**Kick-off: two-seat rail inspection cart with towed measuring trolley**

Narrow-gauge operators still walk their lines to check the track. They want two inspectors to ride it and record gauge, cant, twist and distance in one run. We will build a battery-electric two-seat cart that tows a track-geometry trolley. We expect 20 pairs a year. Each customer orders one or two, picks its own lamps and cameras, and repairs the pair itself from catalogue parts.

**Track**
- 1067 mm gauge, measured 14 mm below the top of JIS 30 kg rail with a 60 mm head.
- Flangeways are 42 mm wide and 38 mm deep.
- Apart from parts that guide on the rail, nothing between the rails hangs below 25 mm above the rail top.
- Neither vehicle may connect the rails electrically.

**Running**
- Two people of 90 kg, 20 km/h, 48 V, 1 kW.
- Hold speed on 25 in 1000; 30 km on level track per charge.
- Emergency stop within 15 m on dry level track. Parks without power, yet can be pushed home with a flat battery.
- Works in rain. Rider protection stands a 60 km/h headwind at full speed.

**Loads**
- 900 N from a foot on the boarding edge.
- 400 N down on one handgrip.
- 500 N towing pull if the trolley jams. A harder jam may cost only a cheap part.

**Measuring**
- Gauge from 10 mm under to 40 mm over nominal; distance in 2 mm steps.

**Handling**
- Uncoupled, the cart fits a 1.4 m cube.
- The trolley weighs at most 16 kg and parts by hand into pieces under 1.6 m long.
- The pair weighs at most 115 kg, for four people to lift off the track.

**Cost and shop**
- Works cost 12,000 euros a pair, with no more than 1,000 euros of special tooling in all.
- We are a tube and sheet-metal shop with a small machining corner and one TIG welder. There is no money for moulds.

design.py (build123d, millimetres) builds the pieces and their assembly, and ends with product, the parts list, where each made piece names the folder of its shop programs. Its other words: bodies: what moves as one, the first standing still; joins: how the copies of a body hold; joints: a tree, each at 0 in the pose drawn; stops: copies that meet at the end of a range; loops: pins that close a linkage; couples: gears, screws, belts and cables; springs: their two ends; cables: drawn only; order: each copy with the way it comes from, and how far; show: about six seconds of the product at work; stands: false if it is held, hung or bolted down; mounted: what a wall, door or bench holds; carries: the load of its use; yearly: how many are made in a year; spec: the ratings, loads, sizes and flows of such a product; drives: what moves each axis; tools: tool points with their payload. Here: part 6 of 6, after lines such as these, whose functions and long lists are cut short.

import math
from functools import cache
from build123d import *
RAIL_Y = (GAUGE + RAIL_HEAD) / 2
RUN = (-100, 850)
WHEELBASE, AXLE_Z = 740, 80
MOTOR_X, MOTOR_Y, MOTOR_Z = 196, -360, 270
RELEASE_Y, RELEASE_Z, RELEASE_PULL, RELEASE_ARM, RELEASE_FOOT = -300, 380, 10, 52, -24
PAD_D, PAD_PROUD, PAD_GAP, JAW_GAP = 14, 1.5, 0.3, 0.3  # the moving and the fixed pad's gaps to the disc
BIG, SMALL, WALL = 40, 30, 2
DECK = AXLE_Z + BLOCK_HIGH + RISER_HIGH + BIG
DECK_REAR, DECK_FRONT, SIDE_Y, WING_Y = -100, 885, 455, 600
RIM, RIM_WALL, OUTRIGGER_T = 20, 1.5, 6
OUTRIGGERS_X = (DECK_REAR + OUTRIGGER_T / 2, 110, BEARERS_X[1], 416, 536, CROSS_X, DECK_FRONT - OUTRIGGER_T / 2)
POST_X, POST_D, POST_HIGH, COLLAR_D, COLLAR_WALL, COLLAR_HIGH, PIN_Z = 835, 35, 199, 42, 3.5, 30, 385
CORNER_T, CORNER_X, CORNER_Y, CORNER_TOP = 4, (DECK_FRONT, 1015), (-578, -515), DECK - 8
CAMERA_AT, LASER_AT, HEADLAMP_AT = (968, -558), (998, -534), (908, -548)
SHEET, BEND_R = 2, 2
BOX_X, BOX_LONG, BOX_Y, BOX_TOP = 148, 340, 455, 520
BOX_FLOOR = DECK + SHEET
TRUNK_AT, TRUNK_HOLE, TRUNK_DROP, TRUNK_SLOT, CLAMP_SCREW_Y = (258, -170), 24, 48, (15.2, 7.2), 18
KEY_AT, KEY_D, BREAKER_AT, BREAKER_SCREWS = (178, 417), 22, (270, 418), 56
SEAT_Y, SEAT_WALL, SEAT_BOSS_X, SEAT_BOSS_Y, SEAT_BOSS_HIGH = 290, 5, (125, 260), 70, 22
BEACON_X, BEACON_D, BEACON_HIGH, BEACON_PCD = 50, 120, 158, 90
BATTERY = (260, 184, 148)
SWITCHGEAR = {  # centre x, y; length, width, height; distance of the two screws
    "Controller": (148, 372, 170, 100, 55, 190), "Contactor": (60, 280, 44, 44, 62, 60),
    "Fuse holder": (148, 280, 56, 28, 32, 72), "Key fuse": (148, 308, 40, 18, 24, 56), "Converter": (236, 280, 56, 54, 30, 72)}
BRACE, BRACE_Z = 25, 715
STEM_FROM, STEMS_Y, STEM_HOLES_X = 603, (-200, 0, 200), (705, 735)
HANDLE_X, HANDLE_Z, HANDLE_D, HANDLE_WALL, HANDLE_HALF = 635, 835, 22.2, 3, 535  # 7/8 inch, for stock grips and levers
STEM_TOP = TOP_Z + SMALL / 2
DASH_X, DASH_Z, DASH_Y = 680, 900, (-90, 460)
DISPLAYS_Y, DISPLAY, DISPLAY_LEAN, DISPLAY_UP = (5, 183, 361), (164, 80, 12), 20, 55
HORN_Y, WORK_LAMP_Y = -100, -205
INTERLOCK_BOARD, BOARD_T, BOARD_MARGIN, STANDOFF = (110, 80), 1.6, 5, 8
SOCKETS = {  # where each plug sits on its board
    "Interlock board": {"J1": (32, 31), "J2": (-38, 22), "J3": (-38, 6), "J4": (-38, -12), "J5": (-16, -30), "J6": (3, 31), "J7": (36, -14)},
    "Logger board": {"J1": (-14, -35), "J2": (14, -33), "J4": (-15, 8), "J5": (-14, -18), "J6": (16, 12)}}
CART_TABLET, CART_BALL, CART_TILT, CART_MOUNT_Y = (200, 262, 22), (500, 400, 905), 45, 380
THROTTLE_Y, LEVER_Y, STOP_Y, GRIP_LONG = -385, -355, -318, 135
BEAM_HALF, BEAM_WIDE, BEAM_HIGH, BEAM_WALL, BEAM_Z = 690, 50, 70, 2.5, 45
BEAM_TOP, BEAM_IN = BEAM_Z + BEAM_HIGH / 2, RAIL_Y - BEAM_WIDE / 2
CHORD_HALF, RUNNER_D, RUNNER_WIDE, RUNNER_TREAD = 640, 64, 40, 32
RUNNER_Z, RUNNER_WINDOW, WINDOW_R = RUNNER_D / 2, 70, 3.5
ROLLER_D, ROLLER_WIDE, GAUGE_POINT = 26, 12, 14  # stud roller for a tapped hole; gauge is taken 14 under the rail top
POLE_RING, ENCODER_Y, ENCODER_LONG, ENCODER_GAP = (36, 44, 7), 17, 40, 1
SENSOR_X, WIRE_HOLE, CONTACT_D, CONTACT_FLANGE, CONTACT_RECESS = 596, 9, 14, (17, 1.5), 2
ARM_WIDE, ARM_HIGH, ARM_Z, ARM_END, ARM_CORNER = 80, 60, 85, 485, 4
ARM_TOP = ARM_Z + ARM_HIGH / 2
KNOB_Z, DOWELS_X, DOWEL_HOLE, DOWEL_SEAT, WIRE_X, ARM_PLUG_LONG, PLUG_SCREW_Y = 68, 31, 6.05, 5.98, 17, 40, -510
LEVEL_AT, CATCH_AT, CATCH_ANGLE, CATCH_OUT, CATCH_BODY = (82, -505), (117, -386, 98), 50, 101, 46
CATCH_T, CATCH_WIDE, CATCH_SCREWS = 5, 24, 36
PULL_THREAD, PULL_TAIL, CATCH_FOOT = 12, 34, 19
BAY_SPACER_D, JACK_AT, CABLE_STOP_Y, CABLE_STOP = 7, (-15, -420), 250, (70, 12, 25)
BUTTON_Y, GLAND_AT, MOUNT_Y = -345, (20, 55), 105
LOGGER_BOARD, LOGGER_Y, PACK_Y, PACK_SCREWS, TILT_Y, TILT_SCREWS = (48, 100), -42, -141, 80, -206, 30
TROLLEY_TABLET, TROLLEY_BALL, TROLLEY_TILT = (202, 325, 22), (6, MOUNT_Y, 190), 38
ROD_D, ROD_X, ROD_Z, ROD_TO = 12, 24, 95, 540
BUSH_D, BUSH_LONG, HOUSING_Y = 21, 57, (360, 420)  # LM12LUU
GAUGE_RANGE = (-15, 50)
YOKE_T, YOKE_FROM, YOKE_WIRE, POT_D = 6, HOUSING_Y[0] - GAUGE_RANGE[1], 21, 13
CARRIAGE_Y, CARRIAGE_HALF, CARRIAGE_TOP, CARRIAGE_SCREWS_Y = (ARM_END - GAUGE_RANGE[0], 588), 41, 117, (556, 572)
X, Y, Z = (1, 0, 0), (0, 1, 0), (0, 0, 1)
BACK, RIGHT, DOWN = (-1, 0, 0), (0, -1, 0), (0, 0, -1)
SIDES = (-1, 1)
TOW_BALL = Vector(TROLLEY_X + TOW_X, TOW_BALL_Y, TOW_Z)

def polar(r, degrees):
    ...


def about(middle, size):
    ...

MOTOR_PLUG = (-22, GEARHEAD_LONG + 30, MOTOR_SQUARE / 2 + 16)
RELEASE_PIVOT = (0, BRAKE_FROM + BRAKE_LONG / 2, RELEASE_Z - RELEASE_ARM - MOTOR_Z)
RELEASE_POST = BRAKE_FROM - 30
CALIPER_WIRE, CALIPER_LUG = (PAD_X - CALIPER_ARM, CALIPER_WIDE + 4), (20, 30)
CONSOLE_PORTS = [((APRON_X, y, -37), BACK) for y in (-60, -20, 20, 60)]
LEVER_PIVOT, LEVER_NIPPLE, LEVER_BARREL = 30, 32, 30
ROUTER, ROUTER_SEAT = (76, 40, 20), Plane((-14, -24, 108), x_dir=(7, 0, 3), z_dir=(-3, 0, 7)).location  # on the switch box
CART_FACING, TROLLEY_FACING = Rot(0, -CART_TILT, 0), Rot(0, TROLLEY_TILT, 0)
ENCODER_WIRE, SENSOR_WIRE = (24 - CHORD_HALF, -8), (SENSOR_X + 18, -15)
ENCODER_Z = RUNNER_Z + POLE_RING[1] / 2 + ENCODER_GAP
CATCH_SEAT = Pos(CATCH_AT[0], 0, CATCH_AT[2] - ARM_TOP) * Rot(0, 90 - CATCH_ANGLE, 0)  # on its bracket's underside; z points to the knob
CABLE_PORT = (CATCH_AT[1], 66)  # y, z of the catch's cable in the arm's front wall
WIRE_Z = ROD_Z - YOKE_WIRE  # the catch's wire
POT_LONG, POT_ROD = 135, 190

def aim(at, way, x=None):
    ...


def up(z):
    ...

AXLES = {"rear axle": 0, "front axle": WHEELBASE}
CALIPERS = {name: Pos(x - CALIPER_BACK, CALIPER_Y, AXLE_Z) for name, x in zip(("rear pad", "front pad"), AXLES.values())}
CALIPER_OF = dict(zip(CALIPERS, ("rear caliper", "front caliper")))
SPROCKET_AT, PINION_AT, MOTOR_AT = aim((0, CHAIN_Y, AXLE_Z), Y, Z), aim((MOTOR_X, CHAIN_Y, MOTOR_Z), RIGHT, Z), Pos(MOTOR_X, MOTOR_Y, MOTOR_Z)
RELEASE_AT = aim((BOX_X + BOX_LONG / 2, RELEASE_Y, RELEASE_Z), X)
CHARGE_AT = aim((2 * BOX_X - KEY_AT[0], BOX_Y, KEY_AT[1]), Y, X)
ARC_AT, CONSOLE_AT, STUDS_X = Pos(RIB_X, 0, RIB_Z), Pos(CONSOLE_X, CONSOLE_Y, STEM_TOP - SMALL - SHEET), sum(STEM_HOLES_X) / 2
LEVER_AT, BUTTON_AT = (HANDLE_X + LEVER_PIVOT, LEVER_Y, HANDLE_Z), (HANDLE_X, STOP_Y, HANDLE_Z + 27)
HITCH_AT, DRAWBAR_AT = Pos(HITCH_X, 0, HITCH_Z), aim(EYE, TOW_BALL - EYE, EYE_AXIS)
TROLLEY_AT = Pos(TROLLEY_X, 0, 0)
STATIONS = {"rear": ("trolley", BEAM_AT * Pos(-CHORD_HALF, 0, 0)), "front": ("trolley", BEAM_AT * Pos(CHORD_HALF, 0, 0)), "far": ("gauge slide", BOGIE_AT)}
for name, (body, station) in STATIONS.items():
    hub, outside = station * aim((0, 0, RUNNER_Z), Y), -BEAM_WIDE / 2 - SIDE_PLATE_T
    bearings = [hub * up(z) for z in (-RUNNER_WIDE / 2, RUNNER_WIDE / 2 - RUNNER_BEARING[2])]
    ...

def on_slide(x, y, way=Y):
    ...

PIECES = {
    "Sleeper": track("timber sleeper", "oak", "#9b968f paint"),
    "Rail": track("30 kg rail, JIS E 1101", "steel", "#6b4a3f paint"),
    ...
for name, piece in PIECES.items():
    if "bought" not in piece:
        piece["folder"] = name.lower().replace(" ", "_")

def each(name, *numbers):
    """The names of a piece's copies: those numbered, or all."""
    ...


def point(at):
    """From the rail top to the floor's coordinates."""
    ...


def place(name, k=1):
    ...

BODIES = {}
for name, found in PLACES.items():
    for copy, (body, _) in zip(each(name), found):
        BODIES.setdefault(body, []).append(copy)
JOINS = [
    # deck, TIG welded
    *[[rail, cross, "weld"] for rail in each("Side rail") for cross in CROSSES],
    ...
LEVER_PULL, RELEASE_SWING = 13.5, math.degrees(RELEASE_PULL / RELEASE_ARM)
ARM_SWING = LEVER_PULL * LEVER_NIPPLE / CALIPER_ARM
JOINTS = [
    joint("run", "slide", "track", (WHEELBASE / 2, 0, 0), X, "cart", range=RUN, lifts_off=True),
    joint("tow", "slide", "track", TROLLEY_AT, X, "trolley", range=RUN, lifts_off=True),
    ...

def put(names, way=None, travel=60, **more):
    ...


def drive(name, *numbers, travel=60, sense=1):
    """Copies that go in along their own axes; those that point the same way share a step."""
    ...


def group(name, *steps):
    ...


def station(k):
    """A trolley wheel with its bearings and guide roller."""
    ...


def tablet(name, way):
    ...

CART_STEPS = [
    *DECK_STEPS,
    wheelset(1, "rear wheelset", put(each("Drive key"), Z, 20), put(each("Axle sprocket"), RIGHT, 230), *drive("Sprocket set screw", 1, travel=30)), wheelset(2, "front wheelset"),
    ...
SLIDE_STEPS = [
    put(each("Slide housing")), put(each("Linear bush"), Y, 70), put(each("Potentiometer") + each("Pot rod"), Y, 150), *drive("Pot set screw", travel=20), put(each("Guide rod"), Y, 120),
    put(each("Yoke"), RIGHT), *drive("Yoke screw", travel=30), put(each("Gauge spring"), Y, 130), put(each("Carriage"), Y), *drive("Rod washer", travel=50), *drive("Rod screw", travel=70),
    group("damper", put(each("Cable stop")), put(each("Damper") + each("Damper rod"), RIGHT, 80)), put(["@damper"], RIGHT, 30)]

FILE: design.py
ARM_STEPS = [
    put(each("Arm")), put(each("Logger standoff") + each("Bay foot nut"), DOWN, 20),
    put(each("Bay nut") + each("Arm nut") + each("Catch foot nut"), Z, 20), *drive("Keeper nut", travel=20), put(each("Charge jack"), DOWN, 30), put(each("Gland nut"), path=[[0, 0, -20], [0, -60, 0], [-20, 0, 0], [0, 0, 60]]),
    put(each("Power button") + each("Arm gland"), Z, 30), *drive("Latch keeper", travel=20), put(each("Wire grommet", 3), X, 20),
    group("arm plug", put(each("Arm plug")), put(each("Arm dowel") + each("Diamond pin") + each("Arm contact"), RIGHT, 20)), put(["@arm plug"], RIGHT),
    group("slide", *SLIDE_STEPS), put(["@slide"], Y, 360), *drive("Block screw", travel=20), put(each("Slide cover"), Z),
    group("catch", put(each("Catch bracket")), put(each("Catch sleeve") + each("Catch knob"), Plane(CATCH_SEAT).z_dir, 50), *drive("Catch nut", travel=40)), put(["@catch"], Z), *drive("Catch screw", travel=20),
    group("bogie", put(each("Bogie")), put(each("Lift handle"), Z), put(each("Bogie nut"), DOWN, 80), put(each("Handle grommet"), Z, 20), *station(3)), put(["@bogie"], Y, 120), *drive("Carriage screw", travel=100),
    group("tow bracket", put(each("Tow foot")), put(each("Tow bar"), X), put(each("Tow crank"), Y), put(each("Tow plug"), X, 20)), put(["@tow bracket"], X),
    put(each("Tow backing"), path=[[-35, 0, 0], [0, 80, 0], [0, 0, 70]]), *drive("Tow foot screw", travel=30),
    put(each("Logger board") + each("Logger pack") + each("Inclinometer"), Z, 70), *drive("Logger screw"), *drive("Bay foot screw"),
    put(each("Bay gasket"), Z, 20), put(each("Bay spacer"), Z, 20), put(each("Bay cover"), Z, 20), *drive("Bay screw", travel=20),
    put(each("Trolley mount") + each("Trolley ball plate"), Z), *drive("Mount screw", travel=18), *tablet("Trolley", Plane(TROLLEY_FACING).z_dir)]
TROLLEY_STEPS = [
    put(each("Beam")), *drive("Knob sleeve"), put(each("Gusset"), Z), put(each("Saddle"), Z), put(each("End plate"), RIGHT), *drive("End screw", travel=20), *drive("Cover nut", travel=20), put(each("Beam screw"), RIGHT, 15),
    put(each("Wire grommet", 1, 2), Z, 20), put(each("Beam socket"), Y, 20), put(each("Rail sensor"), Z, 100), put(each("Sensor nut"), Z, 20), *station(1), *station(2), put(each("Encoder"), Z, 40), put(each("Encoder nut"), Z, 20),
    put(each("End cover"), Z, 70), *drive("Cover screw", travel=15), *drive("Cover stud", travel=15), *drive("Beam plug", travel=20), *drive("Bumper", travel=20),
    group("arm", *ARM_STEPS), put(["@arm"], Y, 160), put(each("Clamp knob"), RIGHT, 90), *drive("Latch", travel=12), *drive("Latch screw", travel=15), put(each("Level"), Z, 30)]
TO_TROLLEY, TO_CART = Plane(DRAWBAR_AT).z_dir, -Plane(DRAWBAR_AT).z_dir
DRAWBAR_STEPS = [
    put(each("Drawbar tube")), put(each("Drawbar ring", 1), TO_CART, 160), put(each("Drawbar ring", 2), TO_TROLLEY, 120), put(each("Drawbar plug"), TO_CART), put(each("Drawbar sleeve"), TO_TROLLEY),
    *drive("Drawbar pin", travel=30), *drive("Shear pin", travel=30), put(each("Eye nut"), TO_CART, 15), put(each("Eye bolt"), TO_CART), put(each("Rod end nut"), TO_TROLLEY, 15), put(each("Rod end") + each("Rod end ball"), TO_TROLLEY)]
ORDER = [
    put(each("Sleeper")), put(each("Rail"), Z), group("cart", *CART_STEPS), put(["@cart"], Z, 100), group("trolley", *TROLLEY_STEPS), put(["@trolley"], Z, 100),
    group("drawbar", *DRAWBAR_STEPS), put(["@drawbar"], Z, 80), *drive("Pitch pin", travel=70), put(each("Pitch clip"), DOWN, 25), *drive("Tow screw", travel=40)]

BLACK_WIRE, RED_WIRE, FROM_TROLLEY = "black rubber", "#c0281e plastic", TROLLEY_AT.inverse()


def cable(d, *route, on="cart", ends=(None, None), finish=BLACK_WIRE):
    """Straight runs between corners, each corner rounded from six diameters before it to six after, or less where its runs are short. ends: the bodies of the two ends, if they differ."""
    frame = TROLLEY_AT if on == "trolley" else up(0)
    spots = [(frame * Pos(p)).position for p in route]
    runs = [b - a for a, b in zip(spots, spots[1:])]
    room = [run.length * (0.9 if k in (0, len(runs) - 1) else 0.49) for k, run in enumerate(runs)]
    passes = [(spots[0], runs[0])]
    for k, corner in enumerate(spots[1:-1]):
        back = min(room[k], room[k + 1], 6 * d)
        passes += [(corner - runs[k].normalized() * back, runs[k]), (corner + runs[k + 1].normalized() * back, runs[k + 1])]
    passes.append((spots[-1], runs[-1]))
    bodies = [ends[0] or on, *[on] * (len(passes) - 2), ends[1] or on]
    return {"d": d, "finish": finish, "through": [[body, point(p), list(way.normalized())] for body, (p, way) in zip(bodies, passes)]}


def gear_top(name, x=0, y=0):
    return SWITCHGEAR[name][0] + x, SWITCHGEAR[name][1] + y, BOX_FLOOR + SWITCHGEAR[name][4]


def over(p, z):
    return p[0], p[1], z


def rise(p, z):
    """From a terminal straight up or down to a height."""
    return p, over(p, z)


def drop(p, z):
    return over(p, z), p


def socket(board, name, spare):
    """The way into one of a board's plugs, from spare off its face."""
    at = (FROM_TROLLEY if board == "Logger board" else up(0)) * place(board) * Pos(*SOCKETS[board][name], BOARD_T)
    return (at * up(spare)).position, (at * up(4)).position


def port(k, aside=0, higher=0):
    """Through one of the console's grommets, inward."""
    at = CONSOLE_AT * aim(*CONSOLE_PORTS[k], Z) * Pos(higher, aside, 0)
    return tuple((at * up(-30)).position), tuple((at * up(30)).position)


def trunk(k):
    """Out through the floor of the box, forward under the deck, up beside the right upright, and along the brace."""
    x, y, low = TRUNK_AT[0], TRUNK_AT[1] + 4 - 8 * k, DECK - TRUNK_DROP
    return (x, y, 400), (x, y, low), (RISE_X, y, low), (RISE_X, -411 - 8 * k, low), (RISE_X, -411 - 8 * k, BRACE_Z + 22), (POST_X + 8 * k, -300, BRACE_Z + 22), *port(2, 4 - 8 * k)


def to_console(k, aside=0, higher=0):
    """From the right, along the gap over the brace, and in through a grommet."""
    outside, inside = port(k, aside, higher)
    return (POST_X - 20, -150 + 4 * aside + 2 * higher, outside[2] + 10), (outside[0], -90, outside[2] + 6), outside, inside


def bowden(d, start, route, end, ends, on="cart"):
    """A sheath along the route, and the wire that runs through it from start to end."""
    return cable(d, *route, on=on), cable(1.5, start, *route[1:-1], end, on=on, ends=ends, finish="stainless steel")


def on_catch(z):
    return (FROM_TROLLEY * place("Catch sleeve") * up(z)).position


def brake_cable(pad, k):
    """Down beside the right upright, across under the deck and along the left side rail, tied to each member that it passes."""
    x, z, nipple, arm = RISE_X + 7 * k, DECK - BIG + 6 * k - 4, LEVER_AT[0] + LEVER_NIPPLE, (CALIPERS[pad] * Pos(*CALIPER_WIRE, 6)).position
    hand = [(nipple, y, HANDLE_Z + 6 * k - 3) for y in (LEVER_Y + 5, -268 - 7 * k)]
    lead = cable(5, *hand, over(hand[1], 720), (x, -429, 600), (x, -429, z), (x, 380 + 20 * k, z), *drop(tuple(arm), z), ends=("brake lever", pad))
    lead["through"].insert(-1, [CALIPER_OF[pad], point(CALIPERS[pad] * Pos(*CALIPER_WIRE, sum(CALIPER_LUG) / 2)), list(DOWN)])  # the sheath's stop floats with the caliper
    return lead


def display_lead(k):
    at, x = place("Display", k + 1) * Pos(0, 74, 0), DASH_X + 36 - 5 * k
    return cable(3, at.position, over((x, at.position.Y), 965), (x, 485 - 4 * k, 965), (CHARGER_X, 485 - 4 * k, DASH_Z + 8 * k - 8), (CHARGER_X, DASH_Y[1] - 5, DASH_Z + 8 * k - 8))


PLUG_TOP, CONTROLLER_Z, RISE_X, CHARGER_X = BOX_FLOOR + SHEET + BATTERY[2] + 18, BOX_FLOOR + 25, POST_X - 19, DASH_X - BIG / 2 - 14
CONTROLLER_REAR, CONTROLLER_FRONT = about(SWITCHGEAR["Controller"][0], SWITCHGEAR["Controller"][2])
BREAKER_BACK, KEY_BACK, HEADLAMP_Z = SHEET + 48 - BOX_Y, 42 - BOX_Y, CORNER_TOP - CORNER_T - 40
ROUTER_JACK, SOCKET_BACK = place("Router") * Pos(0, ROUTER[1] / 2, ROUTER[2] / 2), BEAM_WIDE / 2 - 12 - RAIL_Y
CART_JACK, TROLLEY_JACK = place("Cart tablet") * Pos(40, CART_TABLET[1] / 2, 10), FROM_TROLLEY * place("Trolley tablet") * Pos(0, -TROLLEY_TABLET[1] / 2, 10)

# 48 V, 25 Ah pack, 30 A (70 A for 2 s): pack + > 40 A fuse > breaker > contactor > controller > pack -, all in 6 mm2.
#   Motor phases (4 mm2), Hall sensors and the spring-applied brake: one cable from the controller's front plug. The contactor's lead holds only its coil's two wires.
#   The socket in the left end wall charges the pack in place through its fused port, at 54.6 V 8 A.
# 48 V key line, 5 A: pack + > 5 A fuse > key switch > converter, and the controller's logic and precharge.
# 12 V, 12.5 A (8.8 A drawn, 10.3 A with the horn): converter > beacon, and by the supply trunk to the interlock board (J1).
#   The stop button (J2) has two contacts. One lies in the feed of the contactor's coil (0.3 A), the other in that of the motor's brake (1.7 A, held at half), with no relay between.
#   The throttle's 5 V signal and hold-to-run contact (J3), the lever's cut-off switch (J4) and the direction and wet-rail switches are inputs of the controller. When the grip is let go, the
#   contactor stays in, the motor brakes into the pack, and the brake falls at standstill. The red knob on the box's front frees that brake on a dead cart.
#   D3 is a service lamp, seen with the console off. Control station (J6): searchlight, work lamp, horn, side camera, and the headlamp with the rail camera and line laser. Charger (J7).
# 5 V, 6 A: charger > three displays, the cart's tablet and the router, which brings them the cameras' pictures and the trolley's readings.
# 7.2 V, 3.4 Ah pack in the trolley's arm, 0.3 A: pack > power button > logger board (J1), which makes 5 V and 3.3 V.
#   Odometer and rail sensor through the contacts at the arm's joint (J2), gauge potentiometer (J4), inclinometer (J5), tablet (J6). The jack under the arm charges the pack.
#   Each lead fits only its own socket: J1, J4, J6 and J2 are JST PH with 2, 3, 4 and 5 pins, and J5 is JST XH with 3.
#   The board's gyro gives the rates of roll and yaw: speed x yaw rate is taken off the inclinometer's reading in curves, and gives the curvature.
CABLES = [
    # traction
    cable(6, *rise((228, 8, PLUG_TOP), 425), (228, 160, 425), *drop(gear_top("Fuse holder", 17), 425), finish=RED_WIRE),
    cable(6, *rise(gear_top("Fuse holder", -17), 400), (131, -350, 400), (BREAKER_AT[0], -350, 400), (BREAKER_AT[0], BREAKER_BACK, 400), finish=RED_WIRE),
    cable(6, (BREAKER_AT[0], BREAKER_BACK, 436), (BREAKER_AT[0], -330, 436), (70, -330, 436), *drop(gear_top("Contactor", 10), 436), finish=RED_WIRE),
    cable(6, *rise(gear_top("Contactor", -10), 310), (25, 345, 310), (25, 345, CONTROLLER_Z), (CONTROLLER_REAR, 345, CONTROLLER_Z), finish=RED_WIRE),
    cable(6, *rise((246, 8, PLUG_TOP), 415), (246, 260, 415), (270, 345, 415), (270, 345, CONTROLLER_Z), (CONTROLLER_FRONT, 345, CONTROLLER_Z)),
    cable(11, (CONTROLLER_FRONT, 400, CONTROLLER_Z), (285, 400, CONTROLLER_Z), (285, 400, 390), (MOTOR_X + MOTOR_PLUG[0], 300, 390), *drop(tuple((MOTOR_AT * Pos(MOTOR_PLUG)).position), 390)),
    cable(4, *rise(gear_top("Contactor", 0, 14), 290), (38, 395, 290), (38, 395, CONTROLLER_Z + 8), (CONTROLLER_REAR, 395, CONTROLLER_Z + 8)),
    cable(6, (CHARGE_AT * up(-26)).position, (CHARGE_AT * up(-140)).position, (100, 200, 408), *drop((237, -10, PLUG_TOP), 408)),
    # the brake's hand release
    *bowden(5, (RELEASE_AT * up(RELEASE_FOOT)).position, [(RELEASE_AT * up(-PULL_TAIL)).position, (MOTOR_X, RELEASE_Y, RELEASE_Z), (MOTOR_X, MOTOR_Y + RELEASE_POST - 3, RELEASE_Z)],
            (MOTOR_X, MOTOR_Y + RELEASE_PIVOT[1], RELEASE_Z), ("brake release", "release lever")),
    # key line and 12 V in the box, and the two trunks
    cable(3, *rise(gear_top("Fuse holder", 23, 6), 275), *drop(gear_top("Key fuse", 14, 3), 275), finish=RED_WIRE),
    cable(3, *rise(gear_top("Key fuse", -14), KEY_AT[1]), (KEY_AT[0] - 4, 150, KEY_AT[1]), (KEY_AT[0] - 4, KEY_BACK, KEY_AT[1]), finish=RED_WIRE),
    cable(3, (KEY_AT[0] + 4, KEY_BACK, KEY_AT[1]), (KEY_AT[0] + 4, 150, KEY_AT[1]), *drop(gear_top("Converter", -20, -15), KEY_AT[1]), finish=RED_WIRE),
    cable(3, *rise(gear_top("Converter", -22, -8), 300), (262, 358, 300), (262, 358, CONTROLLER_Z + 10), (CONTROLLER_FRONT, 358, CONTROLLER_Z + 10), finish=RED_WIRE),
    cable(4, *rise(gear_top("Converter", -20, 15), 290), (250, 330, 290), (250, 330, CONTROLLER_Z), (CONTROLLER_FRONT, 330, CONTROLLER_Z)),
    cable(4, *rise(gear_top("Converter", 0, -15), 444), (150, 170, 444), *drop((BEACON_X, 0, BOX_TOP), 444)),
    cable(7, *rise(gear_top("Converter", 22, -15), 400), (266, 100, 400), (266, -60, 400), *trunk(0), *socket("Interlock board", "J1", 34)),
    cable(7, (CONTROLLER_FRONT, 372, CONTROLLER_Z), (258, 372, CONTROLLER_Z), (258, 372, 380), (210, 240, 380), (210, -100, 400), *trunk(1), *socket("Interlock board", "J5", 34)),
    # handlebar
    cable(3.5, *rise((HANDLE_X, STOP_Y, HANDLE_Z - 25), 745), *to_console(0, 4), *socket("Interlock board", "J2", 30)),
    cable(3.5, *rise((HANDLE_X, THROTTLE_Y, HANDLE_Z - 24), 690), (700, -250, 745), *to_console(0, -4), *socket("Interlock board", "J3", 30)),
    cable(3, *rise((HANDLE_X, LEVER_Y, HANDLE_Z - 17), 735), *to_console(0, 0, -4), *socket("Interlock board", "J4", 34), finish=RED_WIRE),
    *[brake_cable(pad, k) for k, pad in enumerate(CALIPERS)],
    # lamps, horn, cameras and screens
    cable(6, *rise((STUDS_X, -160, STEM_TOP), 766), *to_console(1, 0, 4), *socket("Interlock board", "J6", 30)),
    cable(4, (STUDS_X + 15, STEMS_Y[0] + 55, 860), (STUDS_X + 15, -110, 860), (STUDS_X + 15, -80, 838), (STUDS_X + 15, -50, 860), (STUDS_X + 15, -15, 860)),
    cable(4, *rise((STUDS_X + 20, -170, STEM_TOP), 700), *drop((775, HORN_Y, BRACE_Z - 48), 700)),
    cable(3, *rise((STUDS_X + 20, -235, STEM_TOP), 725), *drop((798, WORK_LAMP_Y, BRACE_Z - 24), 725)),
    cable(6, *rise((STUDS_X, -240, STEM_TOP), 720), (RISE_X + 10, -418, 640), (RISE_X + 10, -418, 152), (858, -480, 152), (858, HEADLAMP_AT[1], HEADLAMP_Z), (HEADLAMP_AT[0] - 26, HEADLAMP_AT[1], HEADLAMP_Z)),
    cable(3, (HEADLAMP_AT[0] - 10, HEADLAMP_AT[1] - 26, HEADLAMP_Z), (HEADLAMP_AT[0] - 10, -618, HEADLAMP_Z), (CAMERA_AT[0], -618, CORNER_TOP + 91), (CAMERA_AT[0], CAMERA_AT[1] - 27, CORNER_TOP + 91)),
    cable(3, (HEADLAMP_AT[0] - 10, HEADLAMP_AT[1] + 26, HEADLAMP_Z), (HEADLAMP_AT[0] - 10, -500, HEADLAMP_Z), (LASER_AT[0] - 25, -500, CORNER_TOP - 13), (LASER_AT[0] - 25, LASER_AT[1] + 13, CORNER_TOP - 13)),
    cable(3, *rise((STUDS_X - 14, -248, STEM_TOP), 765), (740, -420, 765), (760, -505, 800), (place("Side camera") * Pos(60, -20, -15)).position, (place("Side camera") * Pos(60, 22, -15)).position),
    cable(4, (CHARGER_X + 8, DASH_Y[1] - 5, DASH_Z), (CHARGER_X + 8, 500, DASH_Z), (730, 500, 860), (760, 400, 746), (POST_X + 8, 330, 746), *port(3), *socket("Interlock board", "J7", 30)),
    cable(3, (CHARGER_X - 4, DASH_Y[1] - 5, DASH_Z - 13), (CHARGER_X - 4, 480, DASH_Z - 13), (650, 480, 866), (650, -115, 866), (ROUTER_JACK * Pos(0, 60, 0)).position, ROUTER_JACK.position, finish="white plastic"),
    *[display_lead(k) for k in range(len(DISPLAYS_Y))],
    cable(3.5, (CHARGER_X - 8, DASH_Y[1] - 5, DASH_Z), (CHARGER_X - 8, 590, DASH_Z), (CART_JACK * Pos(0, 85, 0)).position, CART_JACK.position, ends=(None, "cart tablet")),
    # trolley
    cable(3, *rise((-CHORD_HALF, ENCODER_Y - RAIL_Y, ENCODER_Z + ENCODER_LONG), 114), *rise((ENCODER_WIRE[0], ENCODER_WIRE[1] - RAIL_Y, 114), 60), (-570, -8 - RAIL_Y, BEAM_Z), (WIRE_X - 2, -12 - RAIL_Y, BEAM_Z),
          (WIRE_X - 2, -12 - RAIL_Y, KNOB_Z), (WIRE_X - 2, SOCKET_BACK, KNOB_Z), on="trolley"),
    cable(3, *rise((SENSOR_X, -RAIL_Y, 92), 112), *rise((SENSOR_WIRE[0], SENSOR_WIRE[1] - RAIL_Y, 112), 58), (500, SENSOR_WIRE[1] - RAIL_Y, 58), (WIRE_X + 2, -12 - RAIL_Y, KNOB_Z), (WIRE_X + 2, SOCKET_BACK, KNOB_Z), on="trolley"),
    cable(4, (WIRE_X, CONTACT_RECESS + 14 - BEAM_IN, KNOB_Z), (WIRE_X, -470, KNOB_Z), (WIRE_X - 2, -400, 88), *socket("Logger board", "J2", 24), on="trolley"),
    cable(3, (0, HOUSING_Y[1] - POT_LONG, ROD_Z), *socket("Logger board", "J4", 30), on="trolley"),
    cable(3, *rise((0, TILT_Y, ARM_Z - 7.5), 100), *socket("Logger board", "J5", 35), on="trolley"),
    cable(3, *rise((-10, PACK_Y - 20, ARM_Z - 5.5), 96), (-26, -230, 96), (-26, -300, 72), *drop((-3, BUTTON_Y, ARM_TOP - 22), 72), on="trolley", finish=RED_WIRE),
    cable(3, *rise((3, BUTTON_Y, ARM_TOP - 22), 66), (-22, -280, 66), (-20, -230, 88), *socket("Logger board", "J1", 24), on="trolley", finish=RED_WIRE),
    cable(3, *rise((-10, PACK_Y + 20, ARM_Z - 5.5), 98), *socket("Logger board", "J1", 33), on="trolley"),
    cable(3, *rise((*JACK_AT, ARM_Z - ARM_HIGH / 2 + 13), 106), (-18, -260, 106), *drop((8, PACK_Y - 20, ARM_Z - 5.5), 106), on="trolley"),
    cable(4, *socket("Logger board", "J6", 22)[::-1], *rise((*GLAND_AT, 86), 165), (40, -30, 150), (TROLLEY_JACK * Pos(0, -60, 0)).position, TROLLEY_JACK.position, on="trolley", ends=(None, "trolley tablet")),
    *bowden(4, on_catch(CATCH_FOOT), [on_catch(-PULL_TAIL), on_catch(-CATCH_T - (CATCH_AT[2] - CABLE_PORT[1]) / polar(1, CATCH_ANGLE)[1]), (24, *CABLE_PORT), (24, -330, 72), (27, -270, 96), (27, 100, 96), (0, 200, WIRE_Z), (0, CABLE_STOP_Y, WIRE_Z)],
            (0, YOKE_FROM, WIRE_Z), ("catch", "gauge slide"), "trolley"),
]


def rolled(distance):
    """Every wheel and roller turns as far as it rolls when the pair has run that distance."""
    turn = {"run": distance, **{axle: math.degrees(distance / AXLE_Z) for axle in AXLES}}
    for name, hand in zip(STATIONS, (1, 1, -1)):
        turn[f"{name} runner"] = math.degrees(distance / RUNNER_Z)
        turn[f"{name} roller"] = -hand * math.degrees(2 * distance / ROLLER_D)
    return turn

product = {
    "name": "Rail inspection cart with track-geometry trolley",
    "yearly": 20,
    "pieces": PIECES,
    "bodies": BODIES,
    "joins": JOINS,
    "joints": JOINTS,
    "loops": [{"type": "ball", "between": ["drawbar", "trolley"], "at": point(TOW_BALL), "axis": Y}],
    "stops": [{"joint": "gauge slide", "at": GAUGE_RANGE[0], "between": ["Carriage-1", "Arm-1"]}, {"joint": "gauge slide", "at": GAUGE_RANGE[1], "between": ["Yoke-1", "Slide housing-1"]}],
    "couples": [
        {"follows": "rotor", "drive": "rear axle", "between": ["Motor sprocket-1", "Axle sprocket-1"], "belt": "Drive chain-1"},
        *[{"follows": pad, "drive": "brake lever", "ratio": ARM_SWING / LEVER_PULL, "cable": True} for pad in CALIPERS],
        *[{"follows": caliper, "drive": "brake lever", "ratio": JAW_GAP / LEVER_PULL, "cable": True} for caliper in CALIPER_OF.values()],
        {"follows": "release lever", "drive": "brake release", "ratio": RELEASE_SWING / RELEASE_PULL, "cable": True},
        {"follows": "catch", "drive": "gauge slide", "ratio": -1, "cable": True},
    ],
    "springs": [{"copy": copy, "from": ["trolley", point(on_slide(x, HOUSING_Y[1]))], "to": ["gauge slide", point(on_slide(x, CARRIAGE_Y[0]))]} for copy, x in zip(each("Gauge spring"), about(0, 2 * ROD_X))],
    "drives": [{"joint": "rear axle", "by": ["Motor-1", "Motor rotor-1"], "rated": 13.5, "peak": 40, "speed": 4000, "brake": True}],  # 3 x 27 / 18 = 4.5 to 1; 20 km/h
    "tools": [{"on": seat, "at": point((BOX_X, s * SEAT_Y, BOX_TOP + 20)), "payload_kg": 90} for seat, s in zip(each("Seat"), SIDES)],
    "cables": CABLES,
    "order": ORDER,
    "show": [
        {"move": {"gauge slide": GAUGE_RANGE[0]}, "seconds": 0.5},
        {"move": {"gauge slide": 0, "throttle": 50}, "seconds": 0.5},
        {"move": rolled(RUN[1]), "seconds": 3},
        {"move": {"throttle": 0, "brake lever": LEVER_PULL}, "seconds": 0.6},
        {"move": {"brake lever": 0, "throttle": 30}, "seconds": 0.4},
        {"move": rolled(0), "seconds": 2.4},
    ],
    "carries": [{"on": [seat], "newtons": 900} for seat in each("Seat")],
    "stands": False,  # both vehicles stand freely on the rails; only the track is held, by its ballast
    "mounted": each("Sleeper"),
    "spec": {
        "grams": 89000,
        "volts": 48,
        "watts": 1000,
        "loads": [  # the drive's peak pull on a trolley that has jammed, a rider leaning on one grip, and one who boards over a wing
            {"on": "Tow crank-1", "newtons": 500, "way": X, "at": point(TOW_BALL - Vector(0, 8, 0))},
            {"on": "Handlebar-1", "newtons": 400, "way": DOWN, "at": point((HANDLE_X, HANDLE_HALF - GRIP_LONG / 2, HANDLE_Z))},
            {"on": "Wing rim-1", "newtons": 900, "way": DOWN, "at": point((sum(OUTRIGGERS_X[3:5]) / 2, RIM / 2 - WING_Y, DECK))}],
    },
}
